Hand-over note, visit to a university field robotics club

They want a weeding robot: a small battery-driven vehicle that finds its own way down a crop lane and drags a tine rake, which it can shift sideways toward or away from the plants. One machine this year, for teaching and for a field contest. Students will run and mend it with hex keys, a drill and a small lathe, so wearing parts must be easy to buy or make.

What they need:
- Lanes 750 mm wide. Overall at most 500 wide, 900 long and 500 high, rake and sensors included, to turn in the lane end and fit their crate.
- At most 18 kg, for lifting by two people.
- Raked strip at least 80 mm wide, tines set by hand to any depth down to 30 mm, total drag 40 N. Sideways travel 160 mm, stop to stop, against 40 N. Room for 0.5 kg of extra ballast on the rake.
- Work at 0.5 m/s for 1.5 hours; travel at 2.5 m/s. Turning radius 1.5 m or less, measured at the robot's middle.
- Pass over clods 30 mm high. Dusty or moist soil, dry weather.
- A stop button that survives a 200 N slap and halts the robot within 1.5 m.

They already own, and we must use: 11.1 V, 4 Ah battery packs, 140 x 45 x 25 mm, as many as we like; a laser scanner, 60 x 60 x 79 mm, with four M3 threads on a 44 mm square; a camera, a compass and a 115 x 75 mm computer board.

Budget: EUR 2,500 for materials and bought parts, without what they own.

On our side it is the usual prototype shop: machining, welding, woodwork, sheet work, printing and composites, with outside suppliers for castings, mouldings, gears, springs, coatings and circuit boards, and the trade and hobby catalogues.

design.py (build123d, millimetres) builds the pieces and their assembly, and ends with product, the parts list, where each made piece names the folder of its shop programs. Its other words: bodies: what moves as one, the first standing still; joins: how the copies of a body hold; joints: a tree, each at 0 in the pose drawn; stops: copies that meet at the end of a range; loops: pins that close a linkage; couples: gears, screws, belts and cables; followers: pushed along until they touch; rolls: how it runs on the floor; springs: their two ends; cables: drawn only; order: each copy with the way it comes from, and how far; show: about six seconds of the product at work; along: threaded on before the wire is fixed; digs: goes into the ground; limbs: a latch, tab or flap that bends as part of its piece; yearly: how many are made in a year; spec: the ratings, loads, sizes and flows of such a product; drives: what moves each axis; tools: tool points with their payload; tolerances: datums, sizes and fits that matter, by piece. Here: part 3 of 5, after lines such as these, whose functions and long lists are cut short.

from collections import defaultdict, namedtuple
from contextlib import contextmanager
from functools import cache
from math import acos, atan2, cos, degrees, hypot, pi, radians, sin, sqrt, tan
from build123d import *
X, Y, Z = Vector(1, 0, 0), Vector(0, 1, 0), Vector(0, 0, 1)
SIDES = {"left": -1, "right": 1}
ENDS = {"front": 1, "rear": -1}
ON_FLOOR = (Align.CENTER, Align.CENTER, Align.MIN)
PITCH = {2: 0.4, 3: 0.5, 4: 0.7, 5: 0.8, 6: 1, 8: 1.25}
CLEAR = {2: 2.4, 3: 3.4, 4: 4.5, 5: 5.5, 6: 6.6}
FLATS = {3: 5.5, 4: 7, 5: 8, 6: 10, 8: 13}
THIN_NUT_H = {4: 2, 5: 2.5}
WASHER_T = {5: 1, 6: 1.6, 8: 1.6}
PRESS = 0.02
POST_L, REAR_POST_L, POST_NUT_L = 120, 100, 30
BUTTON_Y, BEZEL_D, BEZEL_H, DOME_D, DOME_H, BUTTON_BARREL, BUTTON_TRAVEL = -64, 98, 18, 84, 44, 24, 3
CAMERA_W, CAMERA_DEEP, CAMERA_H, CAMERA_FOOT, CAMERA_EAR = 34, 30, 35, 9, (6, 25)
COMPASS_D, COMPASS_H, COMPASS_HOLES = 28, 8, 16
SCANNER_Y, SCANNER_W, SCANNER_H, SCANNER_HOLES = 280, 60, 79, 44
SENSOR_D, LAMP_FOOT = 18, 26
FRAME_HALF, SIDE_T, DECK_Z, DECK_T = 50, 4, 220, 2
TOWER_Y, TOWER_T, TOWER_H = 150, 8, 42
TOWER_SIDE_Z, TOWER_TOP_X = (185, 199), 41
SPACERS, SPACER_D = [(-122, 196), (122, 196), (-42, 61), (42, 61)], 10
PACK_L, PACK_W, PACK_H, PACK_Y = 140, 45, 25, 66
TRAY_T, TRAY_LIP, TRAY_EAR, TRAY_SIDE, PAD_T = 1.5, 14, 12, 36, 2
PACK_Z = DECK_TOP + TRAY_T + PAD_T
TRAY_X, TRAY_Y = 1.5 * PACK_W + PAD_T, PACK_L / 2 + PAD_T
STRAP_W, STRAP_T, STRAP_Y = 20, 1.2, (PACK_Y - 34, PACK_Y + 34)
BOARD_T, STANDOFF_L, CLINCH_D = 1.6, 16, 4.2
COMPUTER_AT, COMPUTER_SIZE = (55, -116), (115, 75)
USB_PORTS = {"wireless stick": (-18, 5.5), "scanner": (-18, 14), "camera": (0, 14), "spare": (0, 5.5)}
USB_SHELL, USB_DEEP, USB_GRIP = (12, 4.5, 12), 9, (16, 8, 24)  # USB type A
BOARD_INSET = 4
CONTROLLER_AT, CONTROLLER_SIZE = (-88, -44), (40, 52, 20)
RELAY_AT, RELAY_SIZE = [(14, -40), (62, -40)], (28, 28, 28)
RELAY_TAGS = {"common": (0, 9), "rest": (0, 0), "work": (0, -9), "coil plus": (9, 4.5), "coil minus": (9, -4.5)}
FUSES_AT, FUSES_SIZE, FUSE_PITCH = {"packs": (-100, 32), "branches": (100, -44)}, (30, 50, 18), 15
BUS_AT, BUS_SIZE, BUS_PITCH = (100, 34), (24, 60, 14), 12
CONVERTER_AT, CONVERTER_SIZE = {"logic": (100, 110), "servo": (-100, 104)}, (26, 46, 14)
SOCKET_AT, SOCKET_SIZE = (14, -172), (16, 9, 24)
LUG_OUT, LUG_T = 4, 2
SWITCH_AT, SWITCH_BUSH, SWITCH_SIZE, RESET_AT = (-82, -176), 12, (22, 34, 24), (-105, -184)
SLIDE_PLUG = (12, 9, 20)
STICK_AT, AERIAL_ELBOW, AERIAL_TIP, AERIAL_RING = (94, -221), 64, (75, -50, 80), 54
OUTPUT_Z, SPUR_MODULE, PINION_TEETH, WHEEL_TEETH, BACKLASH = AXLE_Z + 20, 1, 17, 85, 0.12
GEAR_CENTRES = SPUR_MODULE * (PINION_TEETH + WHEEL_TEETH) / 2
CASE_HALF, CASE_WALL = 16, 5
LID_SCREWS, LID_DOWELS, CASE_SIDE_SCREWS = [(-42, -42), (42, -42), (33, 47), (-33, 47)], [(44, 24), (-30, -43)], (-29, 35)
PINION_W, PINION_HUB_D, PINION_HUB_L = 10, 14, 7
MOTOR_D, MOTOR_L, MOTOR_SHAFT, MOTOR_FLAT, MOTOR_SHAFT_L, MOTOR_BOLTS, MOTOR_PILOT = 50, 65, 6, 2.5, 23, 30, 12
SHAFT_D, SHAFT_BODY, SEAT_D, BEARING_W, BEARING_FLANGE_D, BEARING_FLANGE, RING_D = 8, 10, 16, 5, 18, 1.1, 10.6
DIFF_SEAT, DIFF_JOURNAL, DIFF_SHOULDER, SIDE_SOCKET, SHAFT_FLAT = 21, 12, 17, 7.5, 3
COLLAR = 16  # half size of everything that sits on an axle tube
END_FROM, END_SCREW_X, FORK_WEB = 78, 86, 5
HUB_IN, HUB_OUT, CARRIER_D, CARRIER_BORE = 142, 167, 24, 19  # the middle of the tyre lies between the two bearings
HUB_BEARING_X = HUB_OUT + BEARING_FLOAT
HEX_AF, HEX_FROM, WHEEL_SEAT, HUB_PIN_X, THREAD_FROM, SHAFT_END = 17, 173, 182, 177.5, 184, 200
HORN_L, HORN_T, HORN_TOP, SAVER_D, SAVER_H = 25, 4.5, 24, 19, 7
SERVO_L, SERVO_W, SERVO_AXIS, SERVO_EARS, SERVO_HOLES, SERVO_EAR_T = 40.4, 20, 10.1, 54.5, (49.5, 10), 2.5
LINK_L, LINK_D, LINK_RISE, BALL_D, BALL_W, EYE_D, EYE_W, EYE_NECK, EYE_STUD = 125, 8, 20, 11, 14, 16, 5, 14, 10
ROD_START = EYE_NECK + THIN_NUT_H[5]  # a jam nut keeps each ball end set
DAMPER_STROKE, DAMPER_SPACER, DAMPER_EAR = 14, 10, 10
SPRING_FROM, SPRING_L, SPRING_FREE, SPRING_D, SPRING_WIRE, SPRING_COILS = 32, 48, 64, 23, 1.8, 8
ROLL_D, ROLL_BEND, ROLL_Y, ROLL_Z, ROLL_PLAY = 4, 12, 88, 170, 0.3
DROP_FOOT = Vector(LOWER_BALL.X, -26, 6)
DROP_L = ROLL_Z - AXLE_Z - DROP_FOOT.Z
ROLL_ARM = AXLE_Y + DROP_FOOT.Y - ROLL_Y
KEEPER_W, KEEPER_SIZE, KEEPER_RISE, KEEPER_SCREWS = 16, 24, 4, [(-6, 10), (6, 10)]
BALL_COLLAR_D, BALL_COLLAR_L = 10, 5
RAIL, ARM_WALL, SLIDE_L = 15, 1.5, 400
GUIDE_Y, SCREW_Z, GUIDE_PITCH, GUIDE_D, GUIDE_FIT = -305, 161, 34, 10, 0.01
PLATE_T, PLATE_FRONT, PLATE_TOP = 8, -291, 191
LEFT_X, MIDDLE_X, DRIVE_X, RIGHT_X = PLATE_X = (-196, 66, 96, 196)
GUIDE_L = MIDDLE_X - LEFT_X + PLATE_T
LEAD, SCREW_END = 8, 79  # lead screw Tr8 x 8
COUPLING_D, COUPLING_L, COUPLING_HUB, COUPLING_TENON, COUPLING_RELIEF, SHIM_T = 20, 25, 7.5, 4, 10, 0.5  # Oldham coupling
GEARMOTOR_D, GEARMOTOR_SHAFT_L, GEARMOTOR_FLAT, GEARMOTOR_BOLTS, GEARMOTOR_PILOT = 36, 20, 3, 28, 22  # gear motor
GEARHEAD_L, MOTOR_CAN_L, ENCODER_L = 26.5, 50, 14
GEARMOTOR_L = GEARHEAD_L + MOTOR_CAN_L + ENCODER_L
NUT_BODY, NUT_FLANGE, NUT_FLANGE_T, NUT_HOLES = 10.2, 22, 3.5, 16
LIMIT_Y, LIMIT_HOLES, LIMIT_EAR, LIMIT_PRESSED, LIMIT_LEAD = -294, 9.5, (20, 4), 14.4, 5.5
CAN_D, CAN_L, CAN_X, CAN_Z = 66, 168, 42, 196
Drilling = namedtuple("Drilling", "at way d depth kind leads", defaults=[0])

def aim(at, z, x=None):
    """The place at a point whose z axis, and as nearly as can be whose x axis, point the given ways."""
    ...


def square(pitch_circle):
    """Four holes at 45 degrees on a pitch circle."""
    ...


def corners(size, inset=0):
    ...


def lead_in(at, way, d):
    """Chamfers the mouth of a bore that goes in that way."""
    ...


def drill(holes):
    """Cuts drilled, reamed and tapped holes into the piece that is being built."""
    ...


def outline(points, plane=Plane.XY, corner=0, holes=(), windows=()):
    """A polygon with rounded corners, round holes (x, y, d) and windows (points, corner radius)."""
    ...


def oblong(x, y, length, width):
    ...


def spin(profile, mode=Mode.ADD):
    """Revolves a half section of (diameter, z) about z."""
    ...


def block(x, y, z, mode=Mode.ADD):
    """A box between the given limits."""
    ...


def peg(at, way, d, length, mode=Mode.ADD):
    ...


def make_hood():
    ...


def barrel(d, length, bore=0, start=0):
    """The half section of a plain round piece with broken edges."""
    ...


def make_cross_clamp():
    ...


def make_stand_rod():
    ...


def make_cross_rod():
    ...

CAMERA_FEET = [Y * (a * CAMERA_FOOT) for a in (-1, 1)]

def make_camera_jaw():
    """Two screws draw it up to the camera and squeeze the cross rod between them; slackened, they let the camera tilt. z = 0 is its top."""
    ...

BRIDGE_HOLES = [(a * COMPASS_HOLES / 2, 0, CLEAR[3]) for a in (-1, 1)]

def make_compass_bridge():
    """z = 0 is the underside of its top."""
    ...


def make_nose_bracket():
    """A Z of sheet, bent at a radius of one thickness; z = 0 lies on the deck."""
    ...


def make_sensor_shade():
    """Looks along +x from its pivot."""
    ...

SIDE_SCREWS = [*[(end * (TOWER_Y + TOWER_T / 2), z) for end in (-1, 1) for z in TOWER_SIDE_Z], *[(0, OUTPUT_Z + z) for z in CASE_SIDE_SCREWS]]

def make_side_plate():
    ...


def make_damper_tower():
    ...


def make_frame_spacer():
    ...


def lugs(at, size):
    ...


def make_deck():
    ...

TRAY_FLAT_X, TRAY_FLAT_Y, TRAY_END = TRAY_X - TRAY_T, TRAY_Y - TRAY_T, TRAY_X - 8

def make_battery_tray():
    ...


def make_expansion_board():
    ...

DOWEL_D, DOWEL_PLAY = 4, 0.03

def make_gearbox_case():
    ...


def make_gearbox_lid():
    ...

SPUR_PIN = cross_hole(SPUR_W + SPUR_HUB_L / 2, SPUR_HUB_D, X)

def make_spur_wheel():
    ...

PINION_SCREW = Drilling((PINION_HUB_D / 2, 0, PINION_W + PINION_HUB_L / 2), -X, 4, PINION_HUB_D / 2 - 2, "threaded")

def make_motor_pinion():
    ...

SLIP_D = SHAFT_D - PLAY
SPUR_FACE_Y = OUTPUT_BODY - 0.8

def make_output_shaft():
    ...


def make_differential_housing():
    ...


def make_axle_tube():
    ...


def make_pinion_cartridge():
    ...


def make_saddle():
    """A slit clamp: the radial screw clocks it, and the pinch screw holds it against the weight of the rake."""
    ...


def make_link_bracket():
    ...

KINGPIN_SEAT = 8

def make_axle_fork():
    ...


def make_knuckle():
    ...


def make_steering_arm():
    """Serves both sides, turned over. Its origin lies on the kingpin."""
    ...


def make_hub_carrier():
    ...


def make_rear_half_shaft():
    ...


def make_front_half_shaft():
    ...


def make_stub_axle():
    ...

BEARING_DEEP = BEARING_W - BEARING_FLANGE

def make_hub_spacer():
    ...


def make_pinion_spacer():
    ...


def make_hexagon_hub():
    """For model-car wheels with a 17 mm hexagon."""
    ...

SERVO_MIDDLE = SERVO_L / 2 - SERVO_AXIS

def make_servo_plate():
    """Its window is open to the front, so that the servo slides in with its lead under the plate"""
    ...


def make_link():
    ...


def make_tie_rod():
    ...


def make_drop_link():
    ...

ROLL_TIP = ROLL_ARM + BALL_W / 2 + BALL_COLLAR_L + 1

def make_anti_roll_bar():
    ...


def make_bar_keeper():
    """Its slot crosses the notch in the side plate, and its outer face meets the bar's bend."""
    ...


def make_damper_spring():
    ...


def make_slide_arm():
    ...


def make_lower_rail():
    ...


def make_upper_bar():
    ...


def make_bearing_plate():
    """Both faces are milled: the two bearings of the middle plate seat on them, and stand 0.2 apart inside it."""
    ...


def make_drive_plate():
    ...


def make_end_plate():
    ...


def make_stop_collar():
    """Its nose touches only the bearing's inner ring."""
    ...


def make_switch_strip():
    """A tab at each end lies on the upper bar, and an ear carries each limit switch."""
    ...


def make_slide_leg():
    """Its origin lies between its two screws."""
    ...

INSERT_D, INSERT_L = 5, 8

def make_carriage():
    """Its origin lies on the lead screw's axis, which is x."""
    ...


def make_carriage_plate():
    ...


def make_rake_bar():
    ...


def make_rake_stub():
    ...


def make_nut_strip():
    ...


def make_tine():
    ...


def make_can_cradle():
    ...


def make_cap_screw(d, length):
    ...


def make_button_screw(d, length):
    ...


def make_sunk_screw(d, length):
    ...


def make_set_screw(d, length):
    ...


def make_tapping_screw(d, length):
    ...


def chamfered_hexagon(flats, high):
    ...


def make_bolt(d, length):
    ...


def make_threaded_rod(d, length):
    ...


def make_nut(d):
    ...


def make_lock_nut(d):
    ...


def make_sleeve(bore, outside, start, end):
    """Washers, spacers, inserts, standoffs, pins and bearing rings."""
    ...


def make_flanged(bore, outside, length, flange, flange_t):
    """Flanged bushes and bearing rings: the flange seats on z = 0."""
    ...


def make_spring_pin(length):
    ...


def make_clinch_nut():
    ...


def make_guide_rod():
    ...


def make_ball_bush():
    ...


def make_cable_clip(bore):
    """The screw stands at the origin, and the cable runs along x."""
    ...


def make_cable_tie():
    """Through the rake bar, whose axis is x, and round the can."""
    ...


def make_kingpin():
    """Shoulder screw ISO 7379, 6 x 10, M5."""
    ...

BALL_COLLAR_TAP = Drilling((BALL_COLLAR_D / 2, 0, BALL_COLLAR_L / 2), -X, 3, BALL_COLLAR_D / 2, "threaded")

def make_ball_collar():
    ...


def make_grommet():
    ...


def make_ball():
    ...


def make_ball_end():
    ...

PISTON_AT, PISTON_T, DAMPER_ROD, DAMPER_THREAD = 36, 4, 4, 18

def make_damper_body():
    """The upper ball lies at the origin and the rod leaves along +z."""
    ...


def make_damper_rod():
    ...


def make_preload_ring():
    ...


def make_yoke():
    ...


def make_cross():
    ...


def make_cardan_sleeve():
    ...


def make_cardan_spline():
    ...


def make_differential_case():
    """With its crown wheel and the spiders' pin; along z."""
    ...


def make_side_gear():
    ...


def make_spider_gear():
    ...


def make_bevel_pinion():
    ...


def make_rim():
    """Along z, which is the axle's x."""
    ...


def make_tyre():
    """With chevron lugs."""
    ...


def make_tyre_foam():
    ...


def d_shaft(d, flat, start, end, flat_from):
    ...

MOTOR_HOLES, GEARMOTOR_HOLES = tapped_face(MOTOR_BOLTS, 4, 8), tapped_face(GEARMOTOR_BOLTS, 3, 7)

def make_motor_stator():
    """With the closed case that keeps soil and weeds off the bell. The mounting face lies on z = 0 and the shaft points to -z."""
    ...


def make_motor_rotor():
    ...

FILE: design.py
@cache
def make_gearmotor_case():
    with BuildPart() as case:
        cap = GEARMOTOR_L - ENCODER_L
        spin([(0, 8), (SHAFT_D + 0.06, 8), (SHAFT_D + 0.06, -2.5), (GEARMOTOR_PILOT, -2.5), (GEARMOTOR_PILOT, 0), (GEARMOTOR_D, 0), (GEARMOTOR_D, GEARHEAD_L), (GEARMOTOR_D - 0.2, GEARHEAD_L), (GEARMOTOR_D - 0.2, cap),
              (GEARMOTOR_D - 2, cap), (GEARMOTOR_D - 2, GEARMOTOR_L), (0, GEARMOTOR_L)])
        drill(GEARMOTOR_HOLES)
    return case.part


@cache
def make_gearmotor_shaft():
    with BuildPart() as shaft:
        d_shaft(SHAFT_D, GEARMOTOR_FLAT, 7.9, -GEARMOTOR_SHAFT_L, -5)
    return shaft.part


COUPLING_TAP = Drilling((COUPLING_D / 2, 0, COUPLING_HUB / 2), -X, 4, COUPLING_D / 2 - 2, "threaded")


@cache
def make_coupling_hub():
    """Its tenon runs along x."""
    with BuildPart() as hub:
        peg((0, 0, 0), Z, COUPLING_D, COUPLING_HUB + COUPLING_TENON)
        for side in (-1, 1):
            block((-COUPLING_D, COUPLING_D), (side * COUPLING_TENON / 2, side * COUPLING_D), (COUPLING_HUB, COUPLING_L), Mode.SUBTRACT)
        peg((0, 0, 0), Z, SHAFT_D, COUPLING_HUB, Mode.SUBTRACT)
        peg((0, 0, COUPLING_HUB), Z, COUPLING_RELIEF, COUPLING_TENON, Mode.SUBTRACT)
        lead_in((0, 0, 0), Z, SHAFT_D)
        drill([COUPLING_TAP])
    return hub.part


@cache
def make_coupling_disc():
    """Slides on the two tenons, and so takes up 0.5 between the shafts."""
    half, slot = COUPLING_L / 2 - COUPLING_HUB, (-COUPLING_TENON / 2, COUPLING_TENON / 2)
    with BuildPart() as disc:
        spin([(COUPLING_RELIEF, -half), (COUPLING_D, -half), (COUPLING_D, half), (COUPLING_RELIEF, half)])
        block((-COUPLING_D, COUPLING_D), slot, (-half, COUPLING_TENON - half), Mode.SUBTRACT)
        block(slot, (-COUPLING_D, COUPLING_D), (half - COUPLING_TENON, half), Mode.SUBTRACT)
    return disc.part


SCREW_L = SCREW_END - LEFT_X + PLATE_T / 2


@cache
def make_lead_screw():
    with BuildPart() as screw:
        spin(barrel(SLIP_D, SCREW_L))
    return screw.part


@cache
def make_lead_nut():
    with BuildPart() as nut:
        spin([(SHAFT_D + 0.1, NUT_FLANGE_T), (NUT_FLANGE, NUT_FLANGE_T), (NUT_FLANGE, 0), (NUT_BODY, 0), (NUT_BODY, -12), (SHAFT_D + 0.1, -12)])
        Box(NUT_FLANGE, NUT_BODY + 0.3, 30, mode=Mode.INTERSECT)
        drill([Drilling((side * NUT_HOLES / 2, 0, 0), Z, 3.2, NUT_FLANGE_T, "through") for side in (-1, 1)])
    return nut.part


@cache
def make_servo_case():
    """The ears' underside lies on z = 0 and the output on the z axis."""
    with BuildPart() as case:
        extrude(outline(oblong(SERVO_MIDDLE, 0, SERVO_L, SERVO_W), Plane.XY.offset(-26.7), 1), 36.7, dir=Z)
        extrude(outline(oblong(SERVO_MIDDLE, 0, SERVO_EARS + 2, SERVO_W), corner=1.6, holes=[(SERVO_MIDDLE + x, y, 4.4) for x, y in corners(SERVO_HOLES)]), SERVO_EAR_T, dir=Z)
        peg((0, 0, 10), Z, 13, 1.6)
        peg((8, 0, 10), Z, 10, 1.6)
        peg((0, 0, 11.6), -Z, 5.96, 8, Mode.SUBTRACT)
    return case.part


@cache
def make_servo_output():
    """With its sprung horn, whose ring spring lets a blow at the wheel pass before it reaches the gears; drawn at rest, in one piece"""
    with BuildPart() as horn:
        peg((0, 0, 3.7), Z, 5.9, HORN_TOP - 3.7)
        peg((0, 0, HORN_TOP - HORN_T), -Z, SAVER_D, SAVER_H)
        block((-2, 2), (SAVER_D / 2 - 2, SAVER_D), (HORN_TOP - HORN_T - SAVER_H, HORN_TOP - HORN_T), Mode.SUBTRACT)  # the spring's gap
        with BuildSketch(Plane.XY.offset(HORN_TOP - HORN_T)):
            Circle(6.5)
            SlotCenterPoint((0, -HORN_L / 2), (0, -HORN_L), 9)
            with Locations((0, -HORN_L)):
                Circle(2, mode=Mode.SUBTRACT)
        extrude(amount=HORN_T)
        peg((0, 0, HORN_TOP), Z, 5.5, 1.6)
    return horn.part


# ---------------------------------------------------------------- bought electrics


@cache
def make_button_bezel():
    """z = 0 lies on the roof."""
    bore = DOME_D + 0.4
    with BuildPart() as bezel:
        spin([(BEZEL_D, 0), (BEZEL_D, BEZEL_H - 3.5), (bore + 3, BEZEL_H), (bore, BEZEL_H), (bore, 3), (12.2, 3), (12.2, -20), (18, -20), (18, -22 - BUTTON_TRAVEL), (0, -22 - BUTTON_TRAVEL), (0, -30), (BUTTON_BARREL, -30), (BUTTON_BARREL, 0)])
        block((-5, 5), (-10, 10), (-48, -30))  # contact block
    return bezel.part


@cache
def make_button_dome():
    with BuildPart() as dome:
        with BuildSketch(Plane.XZ):
            with BuildLine():
                crown = ThreePointArc((DOME_D / 2, BEZEL_H + 2), (DOME_D / 4 + 2, DOME_H - 6), (0, DOME_H))
                Polyline(crown @ 1, (0, -22), (8.9, -22), (8.9, -20), (6, -20), (6, 9), (DOME_D / 2, 9), crown @ 0)
            make_face()
        revolve(axis=Axis.Z)
    return dome.part


@cache
def make_panel_nut(d, flats, high):
    with BuildPart() as nut:
        chamfered_hexagon(flats, high)
        peg((0, 0, 0), Z, d, high, Mode.SUBTRACT)
    return nut.part


CAMERA_HOLES = [*[Drilling(at, Z, 3, 7, "threaded") for at in CAMERA_FEET], *[Drilling((a * CAMERA_W / 2, *CAMERA_EAR), -X * a, 3, 6, "threaded") for a in (-1, 1)]]


@cache
def make_camera():
    """Looks along +y through a short M12 lens; the cap of its trigger socket stands on top."""
    with BuildPart() as camera:
        extrude(outline(oblong(0, 0, CAMERA_W, CAMERA_DEEP), corner=2), CAMERA_H, dir=Z)
        peg((0, CAMERA_DEEP / 2, CAMERA_H / 2), Y, 15, 6)
        peg((0, CAMERA_DEEP / 2 + 5, CAMERA_H / 2), Y, 11, 1, Mode.SUBTRACT)
        block((-6, 6), (-12, -2), (CAMERA_H, CAMERA_H + 16))
        drill(CAMERA_HOLES)
    return camera.part


COMPASS_TAPS = [Drilling((x, y, 0), Z, 3, 6, "threaded") for x, y, _ in BRIDGE_HOLES]


@cache
def make_compass():
    with BuildPart() as compass:
        Cylinder(COMPASS_D / 2, COMPASS_H, align=ON_FLOOR)
        fillet(compass.edges().group_by(Axis.Z)[-1], 2)
        drill(COMPASS_TAPS)
    return compass.part


SCANNER_TAPS = [Drilling((x, y, 0), Z, 3, 7, "threaded") for x, y in corners((SCANNER_HOLES, SCANNER_HOLES))]


@cache
def make_scanner():
    with BuildPart() as scanner:
        extrude(outline(oblong(0, 0, SCANNER_W, SCANNER_W), corner=6), 44, dir=Z)
        spin([(0, 44), (SCANNER_W - 2, 44), (SCANNER_W - 2, 50), (54, 50), (46, SCANNER_H - 4), (40, SCANNER_H), (0, SCANNER_H)])
        drill(SCANNER_TAPS)
    return scanner.part


SENSOR_TAIL = 16


@cache
def make_plant_sensor():
    """Its head seats on z = 0."""
    with BuildPart() as sensor:
        spin([(0, 20), (20, 20), (20, 22), (26, 22), (26, 0), (SENSOR_D, 0), (SENSOR_D, -SENSOR_TAIL), (8, -SENSOR_TAIL), (6, -SENSOR_TAIL - 5), (0, -SENSOR_TAIL - 5)])
    return sensor.part


@cache
def make_lamp_holder():
    with BuildPart() as holder:
        extrude(outline(oblong(0, 0, 9, LAMP_FOOT), corner=4, holes=[(0, a * (LAMP_FOOT / 2 - 3.5), 3) for a in (-1, 1)]), 0.8, dir=Z)  # foot with two ears
        spin([(0, 0), (12, 0), (12, 2), (10, 2), (10, 8), (8, 8), (8, 2), (0, 2)])
    return holder.part


@cache
def make_lamp_bulb():
    with BuildPart() as bulb:
        peg((0, 0, 2), Z, 8, 9)
        with Locations((0, 0, 13)):
            Sphere(5)
    return bulb.part


@cache
def make_pack():
    with BuildPart() as pack:
        Box(PACK_W, PACK_L, PACK_H, align=ON_FLOOR)
        fillet(pack.edges(), 3)
    return pack.part


@cache
def make_strap():
    """Round the packs and the deck; z = 0 is the deck's underside."""
    high = PACK_Z + PACK_H - DECK_Z
    loop = lambda grow: oblong(0, high / 2, 3 * PACK_W + 2 * grow, high + 2 * grow)
    with BuildPart() as strap:
        extrude(outline(loop(STRAP_T), Plane.XZ, 1 + STRAP_T, windows=[(loop(0), 1)]), STRAP_W / 2, both=True)
    return strap.part


@cache
def make_battery_pad():
    """Lines the tray's floor and its four lips."""
    high = TRAY_LIP - TRAY_T
    with BuildPart() as pad:
        for plane, half, width in ((Plane.XZ, TRAY_X, TRAY_SIDE), (Plane.YZ, TRAY_Y, 2 * TRAY_END)):
            extrude(outline(oblong(0, high / 2, 2 * half, high), plane, TRAY_T + 0.2), width / 2, both=True)
        block((PAD_T - TRAY_X, TRAY_X - PAD_T), (PAD_T - TRAY_Y, TRAY_Y - PAD_T), (PAD_T, high), Mode.SUBTRACT)
    return pad.part


def potted(size):
    """The case of a potted unit, with a screw lug at each end."""
    extrude(outline(oblong(0, 0, *size[:2]), corner=2), size[2], dir=Z)
    extrude(outline(oblong(0, 0, 10, size[1] + 4 * LUG_OUT), corner=3, holes=[(x, y, CLEAR[3]) for x, y in lugs((0, 0), size)]), LUG_T, dir=Z)


def fins(size, count, high):
    with Locations((0, 0, size[2])), GridLocations((size[0] - 6) / (count - 1), 0, count, 1):
        Box(1.5, size[1] - 6, high, align=ON_FLOOR)


@cache
def make_speed_controller():
    with BuildPart() as controller:
        potted(CONTROLLER_SIZE)
        fins(CONTROLLER_SIZE, 9, 10)
    return controller.part


@cache
def make_converter():
    with BuildPart() as converter:
        potted(CONVERTER_SIZE)
        fins(CONVERTER_SIZE, 6, 4)
    return converter.part


@cache
def make_power_relay():
    with BuildPart() as relay:
        potted(RELAY_SIZE)
        with Locations(*[(x, y, RELAY_SIZE[2]) for x, y in RELAY_TAGS.values()]):  # in insulating sleeves
            Box(7.5, 3, 10, align=ON_FLOOR)
    return relay.part


@cache
def make_fuse_block():
    with BuildPart() as fuses:
        potted(FUSES_SIZE)
        with Locations((0, 0, FUSES_SIZE[2])), GridLocations(0, FUSE_PITCH, 1, 3):
            Box(19, 5, 9, align=ON_FLOOR)
    return fuses.part


@cache
def make_bus_bar():
    with BuildPart() as bus:
        potted(BUS_SIZE)
        with Locations((0, 0, BUS_SIZE[2])), GridLocations(BUS_PITCH, BUS_PITCH, 2, 5):
            Cylinder(4, 4, align=ON_FLOOR)
    return bus.part


@cache
def make_charge_socket():
    with BuildPart() as socket:
        potted(SOCKET_SIZE)
        for side in (-1, 1):
            peg((side * 3.6, 0, SOCKET_SIZE[2] - 8), Z, 3.5, 8, Mode.SUBTRACT)
    return socket.part


@cache
def make_main_switch():
    """z = 0 is the deck's underside."""
    with BuildPart() as switch:
        extrude(outline(oblong(0, 0, *SWITCH_SIZE[:2])), SWITCH_SIZE[2], dir=-Z)
        peg((0, 0, 0), Z, SWITCH_BUSH, 11)
        with Locations(aim((0, 0, 9), (0, 0.14, 1))):
            Cone(2, 3, 19, align=ON_FLOOR)
    return switch.part


@cache
def make_reset_button():
    """z = 0 is the deck's underside; its short stroke is left out"""
    with BuildPart() as button:
        spin([(0, -18), (15, -18), (15, 0), (SWITCH_BUSH, 0), (SWITCH_BUSH, 9), (9, 9), (9, 13), (8, 14), (0, 14)])
    return button.part


@cache
def make_computer():
    l, w = COMPUTER_SIZE
    with BuildPart() as computer:
        extrude(outline(oblong(0, 0, l, w), corner=3, holes=[(x, y, 3.2) for x, y in corners(COMPUTER_SIZE, BOARD_INSET)]), BOARD_T, dir=Z)
        block((-20, 20), (-20, 20), (BOARD_T, 6))
        fins((44, 46, 6), 9, 12)
        for y, high in ((-18, 17.5), (0, 17.5), (18, 15)):  # two double USB sockets and the network socket
            block((l / 2 - 18, l / 2), (y - 7.5, y + 7.5), (BOARD_T, high))
        for y, z in USB_PORTS.values():
            with Locations(aim((l / 2, y, z), -X)):
                Box(USB_SHELL[0], USB_SHELL[1] - PRESS, USB_DEEP, align=ON_FLOOR, mode=Mode.SUBTRACT)  # its springs grip the plug's shell
        block((-42, 10), (1 - w / 2, 6 - w / 2), (BOARD_T, 10))  # pin header
        block((2 - l / 2, 16 - l / 2), (18, 28), (BOARD_T, 12))  # supply socket
    return computer.part


@cache
def make_usb_plug():
    """Its tip lies on z = 0."""
    with BuildPart() as plug:
        Box(*USB_SHELL, align=ON_FLOOR)
        extrude(outline(oblong(0, 0, *USB_GRIP[:2]), Plane.XY.offset(USB_SHELL[2]), 2), USB_GRIP[2], dir=Z)
    return plug.part


@cache
def make_slide_plug():
    """Plug and socket, latched together, in the lead along z."""
    with BuildPart() as plug:
        Box(*SLIDE_PLUG)
        block((-2, 2), (0, SLIDE_PLUG[1] / 2 + 2), (-5, 5))
    return plug.part


@cache
def make_wireless_stick():
    elbow = Vector(AERIAL_ELBOW, 0, 5.5)
    rod = Vector(AERIAL_TIP) - elbow
    with BuildPart() as aerial:  # its cap is slimmer, behind a ring, and has a round tip
        spin([(0, 0), (9.6, 0), (8.6, AERIAL_RING), (9.4, AERIAL_RING), (9.4, AERIAL_RING + 1.5), (7.6, AERIAL_RING + 1.5), (7.2, rod.length), (0, rod.length)])
        fillet(aerial.edges().filter_by(GeomType.CIRCLE).sort_by(Axis.Z)[-1], 3)
    with BuildPart() as stick:
        extrude(outline(oblong(17, 0, 34, 18), corner=3), 11, dir=Z)
        peg((30, 0, 5.5), X, 9, AERIAL_ELBOW - 30)
        peg((34, 0, 5.5), X, 10.4, 12)  # the aerial's nut
        with Locations(elbow):
            Sphere(5.4)
        with Locations(aim(elbow, rod)):
            add(aerial.part)
    return stick.part


LIMIT_T, LIMIT_TOP, LIMIT_TAGS, LIMIT_TAG_END = 6.4, 7.3, (-8, 0.8, 8), -9.3
LEVER_AT, LEVER_L, LEVER_W, LEVER_LIFT, LEVER_SWING, ROLLER_D, ROLLER_RISE = (-8.6, 7.6, LIMIT_T / 2), 16, 3.6, 12.5, 10.5, 4.8, 3.4


@cache
def make_limit_switch():
    """Subminiature pattern, 20 x 10; the lever lies at +y."""
    with BuildPart() as case:
        extrude(outline(oblong(0, LIMIT_TOP - 5.1, 19.8, 10.2), corner=0.5, holes=[(a * LIMIT_HOLES / 2, 0, 2.35) for a in (-1, 1)]), LIMIT_T, dir=Z)
        with Locations(LEVER_AT):
            Cylinder(0.65, LEVER_W + 0.2, mode=Mode.SUBTRACT)
        for x in LIMIT_TAGS:
            block((x - 0.25, x + 0.25), (LIMIT_TAG_END, -2.9), (1.6, 4.8))
    return case.part


@cache
def make_limit_lever():
    with BuildPart() as lever:
        with Locations(Location(LEVER_AT, LEVER_LIFT)):
            Cylinder(0.6, LEVER_W)
            Box(LEVER_L, 0.3, LEVER_W, align=(Align.MIN, Align.CENTER, Align.CENTER))
            with Locations((LEVER_L, ROLLER_RISE / 2)):
                Box(2, ROLLER_RISE + 0.3, LEVER_W)
            with Locations((LEVER_L, ROLLER_RISE)):
                Cylinder(ROLLER_D / 2, LEVER_W - 0.6)
    return lever.part


@cache
def make_can():
    with BuildPart() as can:
        spin([(0, 3), (50, 3), (51, 0), (54, 0), (54, 3), (CAN_D, 17), (CAN_D, CAN_L - 8), (52, CAN_L), (47, CAN_L), (36, CAN_L - 7), (0, CAN_L - 10)])
        extrude(outline(oblong(0, 6, 13, 24), Plane.XY.offset(2), 5, [(0, 11, 8)]), 1, dir=Z)  # ring pull
    return can.part


# ---------------------------------------------------------------- the list of pieces

ALUMINIUM, SHEET_ALLOY, STEEL = "aluminium 6061-T6", "aluminium 5052-H32", "steel C45"
MAKERS, PIECES = {}, {}


def made(name, maker, material=ALUMINIUM, finish="aluminium", **more):
    MAKERS[name], PIECES[name] = maker, {"folder": name.lower().replace(" ", "_").replace("-", "_"), "material": material, "finish": finish, **more}


def bought(name, maker, sold_as, material=None, finish=None, grams=None, **more):
    given = {"material": material, "finish": finish, "grams": grams}
    MAKERS[name], PIECES[name] = maker, {"bought": sold_as, **{key: value for key, value in given.items() if value}, **more}


def thread(d, start, end, male=False, pitch=None):
    return {"male": male, "d": d, "pitch": pitch or PITCH[d], "from": list(Vector(start)), "to": list(Vector(end))}


def tapped(holes):
    return [thread(hole.d, hole.at, Vector(hole.at) + hole.way * hole.depth) for hole in holes]


made("Hood", make_hood, SHEET_ALLOY, "white paint")
made("Cross clamp", make_cross_clamp)
made("Stand rod", make_stand_rod)
made("Cross rod", make_cross_rod)
made("Camera jaw", make_camera_jaw, "PA12", "black plastic")
made("Compass bridge", make_compass_bridge, SHEET_ALLOY)
made("Nose bracket", make_nose_bracket, SHEET_ALLOY)
made("Sensor shade", make_sensor_shade, "PA12", "black plastic")
made("Side plate", make_side_plate)
made("Damper tower", make_damper_tower)
made("Frame spacer", make_frame_spacer)
made("Deck", make_deck, SHEET_ALLOY, "black paint")
made("Battery tray", make_battery_tray, SHEET_ALLOY)
made("Expansion board", make_expansion_board, "FR4", "green plastic")
made("Gearbox case", make_gearbox_case)
made("Gearbox lid", make_gearbox_lid)
made("Spur wheel", make_spur_wheel, STEEL, "steel")
made("Motor pinion", make_motor_pinion, "alloy steel 42CrMo4", "steel")
made("Output shaft", make_output_shaft, STEEL, "blackened steel")
made("Differential housing", make_differential_housing)
made("Axle tube", make_axle_tube)
made("Pinion cartridge", make_pinion_cartridge)
made("Saddle", make_saddle)
made("Link bracket", make_link_bracket)
made("Axle fork", make_axle_fork)
made("Knuckle", make_knuckle)
made("Steering arm", make_steering_arm)
made("Hub carrier", make_hub_carrier)
made("Rear half shaft", make_rear_half_shaft, STEEL, "blackened steel")
made("Front half shaft", make_front_half_shaft, STEEL, "blackened steel")
made("Stub axle", make_stub_axle, STEEL, "blackened steel")
made("Hexagon hub", make_hexagon_hub)
made("Servo plate", make_servo_plate)
made("Link", make_link)
made("Tie rod", make_tie_rod)
made("Drop link", make_drop_link)
made("Anti-roll bar", make_anti_roll_bar, "stainless spring steel 301", "stainless steel")

made("Bar keeper", make_bar_keeper, "PA12", "black plastic")
made("Damper spring", make_damper_spring, "stainless spring steel 301", "stainless steel")
made("Slide arm", make_slide_arm)
made("Lower rail", make_lower_rail, "aluminium 6063-T6")
made("Upper bar", make_upper_bar, "aluminium 6063-T6")
made("Bearing plate", make_bearing_plate)
made("Drive plate", make_drive_plate)
made("End plate", make_end_plate)
made("Stop collar", make_stop_collar)
made("Switch strip", make_switch_strip)
made("Slide leg", make_slide_leg)
made("Carriage", make_carriage, "PA12", "black plastic")
made("Carriage plate", make_carriage_plate)
made("Rake stub", make_rake_stub, "aluminium 6063-T6")
made("Rake bar", make_rake_bar, "aluminium 6063-T6")
made("Can cradle", make_can_cradle, SHEET_ALLOY)
made("Tine", make_tine, "stainless spring steel 301", "stainless steel")
made("Nut strip", make_nut_strip)
made("Hub spacer", make_hub_spacer)
made("Pinion spacer", make_pinion_spacer)

F688, DIFFERENTIAL = "flanged ball bearing F688-2RS, 8 x 16 x 5", "model-car bevel gear differential 1:8, crown wheel 36 teeth, module 1.25"
BALL_END, DAMPER = "ball end M5 with 11 mm ball, bore 4", "model-car oil damper 1:8, 100 long, stroke 28"
UNIVERSAL, CARDAN = "universal joint 16 mm, bore 8", "telescopic cardan shaft 16 mm, bore 8"
WHEEL, MOTOR = "model-truck wheel 160 x 80, 17 mm hexagon", "brushless motor 5065 in a closed case, IP54, with Hall sensors, 520 KV, 11.1 V, 40 A, 60 A peak, shaft 6"
GEARMOTOR, LEAD_SCREW = "planetary gear motor 36 mm, 12 V, 900 rpm, 0.13 N m at 1.4 A, encoder", "lead screw Tr8 x 8 with flanged brass nut"
SERVO, BUTTON = "hobby servo standard 65 g, digital, 3.2 N m at 7.4 V, with a sprung aluminium horn (servo saver) that gives from 2 N m", "dome push button 100 mm, momentary, normally closed contact, 24 V 3 A"
LIMIT, LAMP = "subminiature microswitch with lever, roller, 20 x 10, 5 A, solder, sealed", "signal lamp E10 in holder, 12 V 1.2 W"
COUPLING = "Oldham coupling 20 x 25, bores 8, with set screws, 1.1 N m"

bought("Bearing outer ring", lambda: make_flanged(RING_D + 0.4, SEAT_D, BEARING_W, BEARING_FLANGE_D, BEARING_FLANGE), F688, "bearing steel", "steel", 2.8)
bought("Bearing inner ring", lambda: make_sleeve(SHAFT_D, RING_D, BEARING_FLANGE - BEARING_W, BEARING_FLANGE), F688, "bearing steel", "steel", 1.4)
bought("Differential bearing outer ring", lambda: make_sleeve(15.3, DIFF_SEAT, 0, BEARING_W), "BEARING 6801")
bought("Differential bearing inner ring", lambda: make_sleeve(DIFF_JOURNAL, 14.9, 0, BEARING_W), "BEARING 6801")
bought("Differential case", make_differential_case, DIFFERENTIAL, "steel", "blackened steel", 105)
bought("Side gear", make_side_gear, DIFFERENTIAL, "steel", "steel", 6)
bought("Spider gear", make_spider_gear, DIFFERENTIAL, "steel", "steel", 2)
bought("Bevel pinion", make_bevel_pinion, "model-car bevel pinion 12 teeth, module 1.25, shaft 8", "steel", "blackened steel", 20)
bought("Ball end", make_ball_end, BALL_END, "aluminium", "black paint", 3, threads=[thread(5, Z * EYE_NECK, Z * (EYE_NECK + EYE_STUD), True)])
bought("Link ball", make_ball, BALL_END, "steel", "chrome", 4)
bought("Damper body", make_damper_body, DAMPER, "aluminium", "grey paint", 26, threads=[thread(DAMPER_THREAD, Z * (PISTON_AT - DAMPER_STROKE), Z * (SPRING_FROM + 6), True, 1)])
bought("Damper rod", make_damper_rod, DAMPER, "steel", "steel", 13)
bought("Damper ball", make_ball, DAMPER, "steel", "chrome", 4)
bought("Preload ring", make_preload_ring, "self-locking damper preload ring M18 x 1, with O-ring", "aluminium", "black paint", 2, threads=[thread(DAMPER_THREAD, Z * (SPRING_FROM - 4), Z * SPRING_FROM, False, 1)])
bought("Joint yoke", make_yoke, UNIVERSAL, "steel", "blackened steel", 14)
bought("Joint cross", make_cross, UNIVERSAL, "steel", "steel", 4)
bought("Cardan yoke", make_yoke, CARDAN, "steel", "blackened steel", 14)
bought("Cardan cross", make_cross, CARDAN, "steel", "steel", 4)
bought("Cardan sleeve", make_cardan_sleeve, CARDAN, "steel", "blackened steel", 35)
bought("Cardan spline", make_cardan_spline, CARDAN, "steel", "steel", 27)
bought("Rim", make_rim, WHEEL, "PA6", "black plastic", 100)
bought("Tyre", make_tyre, WHEEL, "rubber", "black rubber", 280)
bought("Tyre foam", make_tyre_foam, WHEEL, "foam", "grey plastic", 35)
bought("Motor stator", make_motor_stator, MOTOR, "steel", "black paint", 270, threads=tapped(MOTOR_HOLES))
bought("Motor rotor", make_motor_rotor, MOTOR, "steel", "steel", 140)
bought("Slide motor", make_gearmotor_case, GEARMOTOR, "steel", "blackened steel", 310, threads=tapped(GEARMOTOR_HOLES))
bought("Slide motor shaft", make_gearmotor_shaft, GEARMOTOR, "steel", "steel", 11)
bought("Coupling", make_coupling_hub, COUPLING, "aluminium", "aluminium", 6, threads=tapped([COUPLING_TAP]))
bought("Coupling disc", make_coupling_disc, COUPLING, "POM", "black plastic", 2.5)
bought("Shim", lambda: make_sleeve(SHAFT_D + 0.05, 10, 0, SHIM_T), "shim ring 8 x 10 x 0.5, steel", "steel", "steel", 0.1)
bought("Guide rod", make_guide_rod, f"hardened and ground shaft {GUIDE_D} g6 x {GUIDE_L}, chromed, chamfered", "hardened shaft steel", "chrome", 166)
bought("Lead screw", make_lead_screw, LEAD_SCREW, "stainless steel", "stainless steel", 90)
bought("Lead nut", make_lead_nut, LEAD_SCREW, "brass", "brass", 8)
bought("Servo", make_servo_case, SERVO, "pa6, glass-filled", "black plastic", 62)
bought("Servo horn", make_servo_output, SERVO, "aluminium", "aluminium", 11, threads=[thread(4, (0, -HORN_L, HORN_TOP), (0, -HORN_L, HORN_TOP - HORN_T))])
bought("Kingpin", make_kingpin, "shoulder screw 6 x 10, M5, ISO 7379, 12.9", "alloy steel 12.9", "blackened steel", 5.9, threads=[thread(5, Z * -2.4, Z * -9.5, True)])
bought("Kingpin bush", lambda: make_flanged(6.04, KINGPIN_SEAT, 8, 12, 1), "flanged plain bush 6 x 8 x 8, flange 12, plastic", "filled pa6 with solid lubricant", "dark grey plastic", 0.4)
bought("Ball bush", make_ball_bush, "linear ball bush 10 x 19 x 29, standard, 372 N", "bearing steel", "ground steel", 30)
bought("Damper spacer", lambda: make_sleeve(4.3, 8, 0, DAMPER_SPACER), "aluminium round spacer M4 x 10, plain, outside 8", "aluminium", "aluminium", 1)
bought("Ball collar", make_ball_collar, "shaft collar 4 x 10 x 5, for a set screw M3", "steel", "nickel", 2.4, threads=tapped([BALL_COLLAR_TAP]))
bought("Arm sleeve", lambda: make_sleeve(6.4, 10, 0, RAIL - 2 * ARM_WALL), "plain distance sleeve 6.4 x 10 x 12", "aluminium", "aluminium", 1.5)
for bore in (3, 4):
    bought(f"Cable clip {bore}", lambda bore=bore: make_cable_clip(bore), f"nylon P-clip {bore} mm, 10 wide, M4, white", "PA6", "white plastic", 0.6)
bought("Cable tie", make_cable_tie, "cable tie 3.6 x 300, releasable, nylon, 180 N", "PA6", "clear", 1.4, flexible=True)
for length in (16, 20):
    bought(f"Spring pin 3x{length}", lambda length=length: make_spring_pin(length), f"slotted spring pin ISO 8752 3 x {length}, heavy duty, 6.32 kN", "spring steel", "oiled spring steel", length / 30, flexible=True)
bought("Dowel", lambda: make_sleeve(0, DOWEL_D, 0, 12), "ISO2338 4x12")
bought("Insert", lambda: make_sleeve(4, INSERT_D, -INSERT_L, 0), "INSERT M4x8")
bought("Standoff", lambda: make_sleeve(3, CLINCH_D, 0, STANDOFF_L), f"STANDOFF M3x{STANDOFF_L}")
bought("Clinch nut", make_clinch_nut, "CLINCH M3")
bought("Hood post", lambda: make_threaded_rod(6, POST_L), f"ROD M6x{POST_L}")
bought("Rear hood post", lambda: make_threaded_rod(6, REAR_POST_L), f"ROD M6x{REAR_POST_L}")
bought("Post nut", lambda: make_panel_nut(6, FLATS[6], POST_NUT_L), f"hexagon coupling nut M6 x {POST_NUT_L}, zinc plated", "steel", "zinc steel", 14, threads=[thread(6, Z * 0, Z * POST_NUT_L)])
bought("Grommet", make_grommet, "open cable grommet, bore 15, for a 20 mm hole in 2 mm sheet", "rubber", "black rubber", 2)
bought("Button bezel", make_button_bezel, BUTTON, "PC", "black plastic", 80, threads=[thread(BUTTON_BARREL, Z * -1, Z * -30, True, 2)])
bought("Button dome", make_button_dome, BUTTON, "PC", "#e0222e plastic", 40)
bought("Button nut", lambda: make_panel_nut(BUTTON_BARREL, 32, 7), "ring nut M24 x 2, plastic", "PA6", "black plastic", 4, threads=[thread(BUTTON_BARREL, Z * 0, Z * 7, False, 2)])
bought("Camera", make_camera, "industrial colour camera with lens, 1024 x 768, 30 frames a second, USB, 5 V 1.5 W", "aluminium", "black paint", 75, threads=tapped(CAMERA_HOLES))
bought("Compass", make_compass, "compass sensor module, potted, I2C, 5 V 0.1 W", "PC", "light grey plastic", 7, threads=tapped(COMPASS_TAPS))
bought("Scanner", make_scanner, "laser scanner 270 degrees, 0.05 to 4 m, 15 Hz, USB, 12 V 3 W", "PC", "black plastic", 150, threads=tapped(SCANNER_TAPS))
bought("Plant sensor", make_plant_sensor, "diffuse optical sensor M18, 12 V 0.4 W", "PBT", "black plastic", 25, threads=[thread(SENSOR_D, Z * 0, Z * -SENSOR_TAIL, True, 1)])
bought("Sensor nut", lambda: make_panel_nut(SENSOR_D, 24, 4), "panel nut M18 x 1", "brass", "nickel", 6, threads=[thread(SENSOR_D, Z * 0, Z * 4, False, 1)])
bought("Lamp holder", make_lamp_holder, LAMP, "steel", "nickel", 3)
bought("Lamp bulb", make_lamp_bulb, LAMP, "glass", "#ffb066 plastic", 1.5)
bought("Battery pack", make_pack, "hard-case lithium polymer battery pack 3S, 11.1 V, 4 Ah, 30 C, with protection, balancer and thermistor, 4 mm sockets", "plastic", "#22304f plastic", 320)
bought("Battery pad", make_battery_pad, "self-adhesive neoprene foam 2 mm, cut to line the tray", "foam", "black rubber", 10)
bought("Battery strap", make_strap, "hook-and-loop battery strap 20 x 400", "fabric", "red fabric", 6, flexible=True)
bought("Speed controller", make_speed_controller, "brushless speed controller for Hall sensors, potted, 11.1 V, 80 A, set to 60 A, speed loop, pulse output, reverse and brake", "aluminium", "black paint", 95)
bought("Power relay", make_power_relay, "changeover power relay, sealed, coil 12 V 1.6 W, contacts 80 A and 60 A", "PA6", "black plastic", 40)
bought("Pack fuse block", make_fuse_block, "blade fuse block, 3 ways on one stud, 100 A, with three fuses 25 A", "PA6", "black plastic", 45)
bought("Fuse block", make_fuse_block, "blade fuse block, 3 ways on one stud, 100 A, with fuses 5 A, 5 A and 7.5 A", "PA6", "black plastic", 45)
bought("Bus bar", make_bus_bar, "bus bar with 10 screws on an insulating base, 100 A", "PA6", "black plastic", 40)
bought("Logic converter", make_converter, "step-down converter 12 V to 5 V, 5 A, potted", "aluminium", "black paint", 40)
bought("Servo converter", make_converter, "step-down converter 12 V to 7.4 V, 5 A, fused, potted", "aluminium", "black paint", 40)
bought("Charge socket", make_charge_socket, "panel socket XT60, female, 60 A", "PA6", "#d9b83a plastic", 8)
bought("Main switch", make_main_switch, "heavy-duty toggle switch M12, on-off-on, two poles, 12 V 50 A, screw terminals", "bakelite", "black plastic", 45, threads=[thread(SWITCH_BUSH, Z * 0, Z * 11, True, 0.75)])
bought("Reset button", make_reset_button, "push button M12, momentary, normally open, sealed, 24 V 1 A", "PA6", "black plastic", 5, threads=[thread(SWITCH_BUSH, Z * 0, Z * 9, True, 0.75)])
bought("Switch nut", lambda: make_panel_nut(SWITCH_BUSH, 15, 2.5), "panel nut M12 x 0.75", "brass", "nickel", 2, threads=[thread(SWITCH_BUSH, Z * 0, Z * 2.5, False, 0.75)])
bought("Computer", make_computer, "single-board computer, quad core 1 GHz, 1 GB, with heat sink, 5 V 6 W", "FR4", "#1f3a33 plastic", 110)
bought("USB plug", make_usb_plug, "USB type A plug, moulded on its lead", "PVC", "black plastic", 5)
bought("Slide plug", make_slide_plug, "in-line connector with latch, 6 poles, 3 A", "PA6", "white plastic", 2)
bought("Wireless stick", make_wireless_stick, "USB wireless stick with aerial, 5 V 1 W", "ABS", "#e4e6e2 plastic", 25)
bought("Limit switch", make_limit_switch, LIMIT, "PBT", "#1fa890 plastic", 1.6)
bought("Limit lever", make_limit_lever, LIMIT, "stainless steel 301", "stainless steel", 0.25)
bought("Ballast can", make_can, "drinks can 0.5 l, full", "aluminium", "#1f7a45 paint", 520)

FASTENERS = {
    "Cap screw": ("ISO4762 M", make_cap_screw),
    "Button screw": ("ISO7380 M", make_button_screw),
    "Sunk screw": ("ISO10642 M", make_sunk_screw),
    "Set screw": ("ISO4026 M", make_set_screw),
    "Bolt": ("ISO4017 M", make_bolt),
    "Tapping screw": ("TAPPING ", make_tapping_screw),
    "Nut": ("ISO4032 M", make_nut),
    "Lock nut": ("ISO10511 M", make_lock_nut),
    "Thin nut": ("ISO4035 M", lambda d: make_panel_nut(d, FLATS[d], THIN_NUT_H[d])),
    "Washer": ("ISO7089 M", lambda d: make_sleeve({5: 5.3, 6: 6.4, 8: 8.4}[d], 2 * d, 0, WASHER_T[d])),
}


def fastener(kind, *sizes):
    standard, maker = FASTENERS[kind]
    size = "x".join(map(str, sizes))
    name = f"{kind} {'M' * standard.endswith('M')}{size}"
    bought(name, lambda: maker(*sizes), standard + size)
    return name


# ---------------------------------------------------------------- places, bodies, joints and order of assembly
#
# Set screws, kingpins and every screw in a tapped hole are set with medium thread locker.

PLACES, BODIES = defaultdict(list), defaultdict(list, frame=[])
JOINS, JOINTS, LIMBS, LOOPS, COUPLES, STOPS, SPRINGS, FOLLOWERS, DRIVES, WHEELS, ORDER = ([] for _ in range(11))
STEPS, FRAMES = [ORDER], [Location()]


@contextmanager
def within(place):
    """Points and ways are given in this place's coordinates."""
    FRAMES.append(FRAMES[-1] * place)
    yield
    FRAMES.pop()


def point(at):
    return [round(v, 4) for v in (FRAMES[-1] * Location(Vector(at))).position]


def way_of(way):
    return [round(v, 6) for v in (Location((0, 0, 0), FRAMES[-1].orientation) * Location(Vector(way).normalized())).position]


def copy(piece, body, place=Location()):
    PLACES[piece].append(FRAMES[-1] * place)
    BODIES[body].append(name := f"{piece}-{len(PLACES[piece])}")
    return name


def put(copies, way=None, travel=60, **more):
    STEPS[-1].append({"put": copies, **({"from": way_of(way), "travel": travel} if way is not None else {}), **more})
    return copies


def fit(piece, body, place=Location(), way=None, travel=60, **more):
    """One copy, in a step of its own."""
    return put([copy(piece, body, place)], way, travel, **more)[0]


@contextmanager
def group(name, way, travel):
    """What is built aside, and then put in as one."""
    STEPS.append([])
    yield
    steps = STEPS.pop()
    STEPS[-1].append({"group": name, "steps": steps})
    put([f"@{name}"], way, travel)


def screws(kind, d, length, body, points, way):
    """Heads at the points; they come from that way."""
    return put([copy(fastener(kind, d, length), body, aim(at, way)) for at in points], way, length + 2)


def nuts(kind, d, body, points, way, travel=10):
    return put([copy(fastener(kind, d), body, aim(at, way)) for at in points], way, travel)


def join(a, b, how):
    JOINS.append([a, b, how])


def joint(name, kind, on, moves, at, axis, **more):
    JOINTS.append({"name": name, "type": kind, "on": on, "moves": moves, "at": point(at), "axis": way_of(axis), **more})


def loop(a, b, at, axis=None):
    LOOPS.append({"between": [a, b], "at": point(at), **({"axis": way_of(axis)} if axis is not None else {"type": "ball"})})


def couple(follows, drive, ratio, between, **more):
    COUPLES.append({"follows": follows, "drive": drive, "ratio": ratio, "between": between, **more})


def bearing(at, out, fixed, turning, way, travel):
    """The outer and inner ring of a flanged bearing, whose flange seats at the point and faces out."""
    return put([copy("Bearing outer ring", fixed, aim(at, out)), copy("Bearing inner ring", turning, aim(at, out))], way, travel)


def onto_shaft(shaft, at, out, fixed, turning, way, travel):
    """Presses a bearing home by its inner ring; the outer one slides into its seat."""
    join(bearing(at, out, fixed, turning, way, travel)[1], shaft, "press")


def into_seat(housing, at, out, fixed, turning):
    """Presses a bearing home by its outer ring, and gives the inner one."""
    outer, inner = bearing(at, out, fixed, turning, out, 12)
    join(outer, housing, "press")
    return inner


def spring_pin(body, centre, way, length, *through):
    pin = fit(f"Spring pin 3x{length}", body, aim(Vector(centre) + way * (length / 2), way), way, length + 4)
    for other in through:
        join(pin, other, "press")


PARKED = {"traction": 0, "front pinion": 0, "rear pinion": 0}


def ride(*travel):
    """How far each of the four springs is pressed in."""
    return dict(zip((f"{end} {side} spring" for end in ENDS for side in SIDES), travel))


def gearbox():
    """Motor, 17 to 85 spur stage and through shaft in a closed, greased case."""
    inside = CASE_HALF - CASE_WALL
    with within(Location((0, 0, OUTPUT_Z))):
        case = fit("Gearbox case", "frame", aim(-Y * CASE_HALF, Y, -X))
        for dowel in put([copy("Dowel", "frame", aim((-x, CASE_HALF, z), -Y)) for x, z in LID_DOWELS], Y, 15):
            join(dowel, case, "press")
        with group("output shaft", Y, 50):
            shaft = fit("Output shaft", "output", aim((0, 0, 0), Y, -X))
            wheel = fit("Spur wheel", "output", aim(Y * SPUR_FACE_Y, -Y, X), Y, 45)
            spring_pin("output", Y * (SPUR_FACE_Y - SPUR_PIN.at.Z), X, 20, wheel, shaft)
            for way in (-Y, Y):
                onto_shaft(shaft, way * inside, -way, "frame", "output", way, 20)
        with group("motor and lid", Y, 40):
            fit("Gearbox lid", "frame", aim(Y * inside, Y, -X))
            mesh = radians(270 - (8 + WHEEL_TEETH / 4 % 1) * 360 / PINION_TEETH)
            flat, centre = Vector(cos(mesh), 0, sin(mesh)), Z * GEAR_CENTRES
            motor = put([copy("Motor stator", "frame", aim(centre + Y * CASE_HALF, Y, X)), copy("Motor rotor", "rotor", aim(centre + Y * CASE_HALF, Y, flat))], Y, 30)
            screws("Sunk screw", 4, 10, "frame", [centre + Vector(x, inside, z) for x, z in square(MOTOR_BOLTS)], -Y)
            pinion = fit("Motor pinion", "rotor", aim(centre + Y * PINION_W, -Y, flat), -Y, 22)
            screws("Set screw", 4, 5, "rotor", [centre + Y * (PINION_W - PINION_SCREW.at[2]) + flat * (MOTOR_FLAT + 5)], flat)
        screws("Cap screw", 4, 12, "frame", [(-x, CASE_HALF, z) for x, z in LID_SCREWS], Y)
        joint("traction", "hinge", "frame", "output", (0, 0, 0), Y, after=ride(0, 0, 0, 0))
        joint("motor", "hinge", "frame", "rotor", centre, Y)
        couple("motor", "traction", -WHEEL_TEETH / PINION_TEETH, [pinion, wheel])
    # At the through shaft, 5 to 1 behind the motor: 40 A, and 60 A at the peak; 5370 rpm at the motor gives 3 m/s
    DRIVES.append({"joint": "traction", "by": motor, "rated": 3.3, "peak": 5.1, "speed": 6445})
    return shaft


def frame():
    outside = FRAME_HALF + SIDE_T
    for side in (-1, 1):
        fit("Side plate", "frame", aim(X * min(side * FRAME_HALF, side * outside), X, Y), X * side, 20)
        screws("Button screw", 4, 10, "frame", [(side * outside, y, z) for y, z in SIDE_SCREWS[-2:]], X * side)
    for end in (1, -1):
        fit("Damper tower", "frame", aim(Y * end * TOWER_Y, Y * end, -X * end), Y * end, 20)
        for side in (-1, 1):
            screws("Button screw", 4, 12, "frame", [(side * outside, end * (TOWER_Y + TOWER_T / 2), z) for z in TOWER_SIDE_Z], X * side)
    for y, z in SPACERS:
        fit("Frame spacer", "frame", aim((-FRAME_HALF, y, z), X), Z if z > OUTPUT_Z else -Z, 40)
        for side in (-1, 1):
            screws("Button screw", 5, 16, "frame", [(side * outside, y, z)], X * side)


def link(body, piece, a, a_axis, a_body, b, b_axis, b_body, way, travel=40):
    """A rod with a ball end screwed into each end; the balls are bolted to the two bodies."""
    along = (b - a).normalized()
    with group(body, way, travel):
        fit(piece, body, aim(a + along * ROD_START, along))
        for k, (at, axis, owner, inward) in enumerate(((a, a_axis, a_body, along), (b, b_axis, b_body, -along)), 1):
            with group(f"{body} end {k}", -inward, EYE_STUD):
                put([copy("Ball end", body, aim(at, inward, axis)), copy("Link ball", owner, aim(at, axis))])
                nuts("Thin nut", 5, body, [at + inward * EYE_NECK], inward, EYE_STUD + 2)


def ball_collar(s, end):
    """Keeps a drop link's ball on the anti-roll bar."""
    at = Vector(s * DROP_FOOT.X, ROLL_Y + ROLL_ARM + end * BALL_W / 2, ROLL_Z)
    collar = fit("Ball collar", "anti-roll bar", aim(at, Y * end, X * s), Y, 30)
    return [collar, *screws("Set screw", 3, 3, "anti-roll bar", [at + Vector(s * (ROLL_D / 2 + 3), end * BALL_COLLAR_L / 2, 0)], X * s)]


@contextmanager
def anti_roll_bar():
    """Bar and inner collars go in before the axles, and the outer collars after them."""
    centre, outside = Vector(0, ROLL_Y, ROLL_Z), FRAME_HALF + SIDE_T
    bar = fit("Anti-roll bar", "anti-roll bar", Location(centre), -Z, 30)
    for s in (-1, 1):
        fit("Bar keeper", "frame", aim(centre + X * min(s * outside, s * (outside + KEEPER_W)), X, Y), Y, 20)
        for y, z in KEEPER_SCREWS:
            bolt_through("frame", centre + Vector(s * (outside + KEEPER_W), y, z), X * s, KEEPER_W + SIDE_T, 30)
    collars = {s: ball_collar(s, -1) for s in (-1, 1)}
    yield
    for s in (-1, 1):
        collars[s] += ball_collar(s, 1)
    ball = [name for name in BODIES["anti-roll bar"] if name.startswith("Link ball")][-1]
    joint("anti-roll bar", "hinge", "frame", "anti-roll bar", centre, X)
    LIMBS.append({"name": "bar twist", "of": bar, "box": [[0, -ROLL_D, -ROLL_D], [DROP_FOOT.X + ROLL_D, ROLL_TIP + 1, ROLL_D]], "at": point(centre), "axis": way_of(X), "range": [-40, 40], "with": [ball, *collars[1]]})


def drop_link(name, s, axle):
    body, foot = f"{name} drop link", Vector(s * DROP_FOOT.X, DROP_FOOT.Y, DROP_FOOT.Z)
    link(body, "Drop link", foot, X, axle, foot + Z * DROP_L, Y, "anti-roll bar", Z)
    screws("Cap screw", 4, 25, axle, [foot + X * s * (BALL_W / 2)], X * s)
    joint(body, "ball", axle, body, foot, Z)
    loop(body, "bar twist" if s > 0 else "anti-roll bar", foot + Z * DROP_L)


def along_axle(s, x=0):
    return aim(X * s * x, X * s, Y * s)


def collar_screws(body, x, ways):
    for way in ways:
        screws("Cap screw", 4, 10, body, [X * x + way * COLLAR], way)


def hub_spacer(s, body):
    fit("Hub spacer", body, along_axle(s, HUB_IN + BEARING_DEEP), X * s, 60)


def hexagon_hub(s, body, shaft):
    hub = fit("Hexagon hub", body, along_axle(s), X * s, 40)
    spring_pin(body, X * s * HUB_PIN_X, Z, 16, hub, shaft)


def rear_end(s, axle, shaft_body):
    with group(f"{shaft_body} hub", X * s, 160):
        shaft = fit("Rear half shaft", shaft_body, along_axle(s))
        onto_shaft(shaft, X * s * HUB_IN, -X * s, axle, shaft_body, X * s, 65)
        fit("Hub carrier", axle, along_axle(s), X * s, 125)
        hub_spacer(s, shaft_body)
        onto_shaft(shaft, X * s * HUB_BEARING_X, X * s, axle, shaft_body, X * s, 40)
        hexagon_hub(s, shaft_body, shaft)
    collar_screws(axle, s * END_SCREW_X, (Z, -Z))
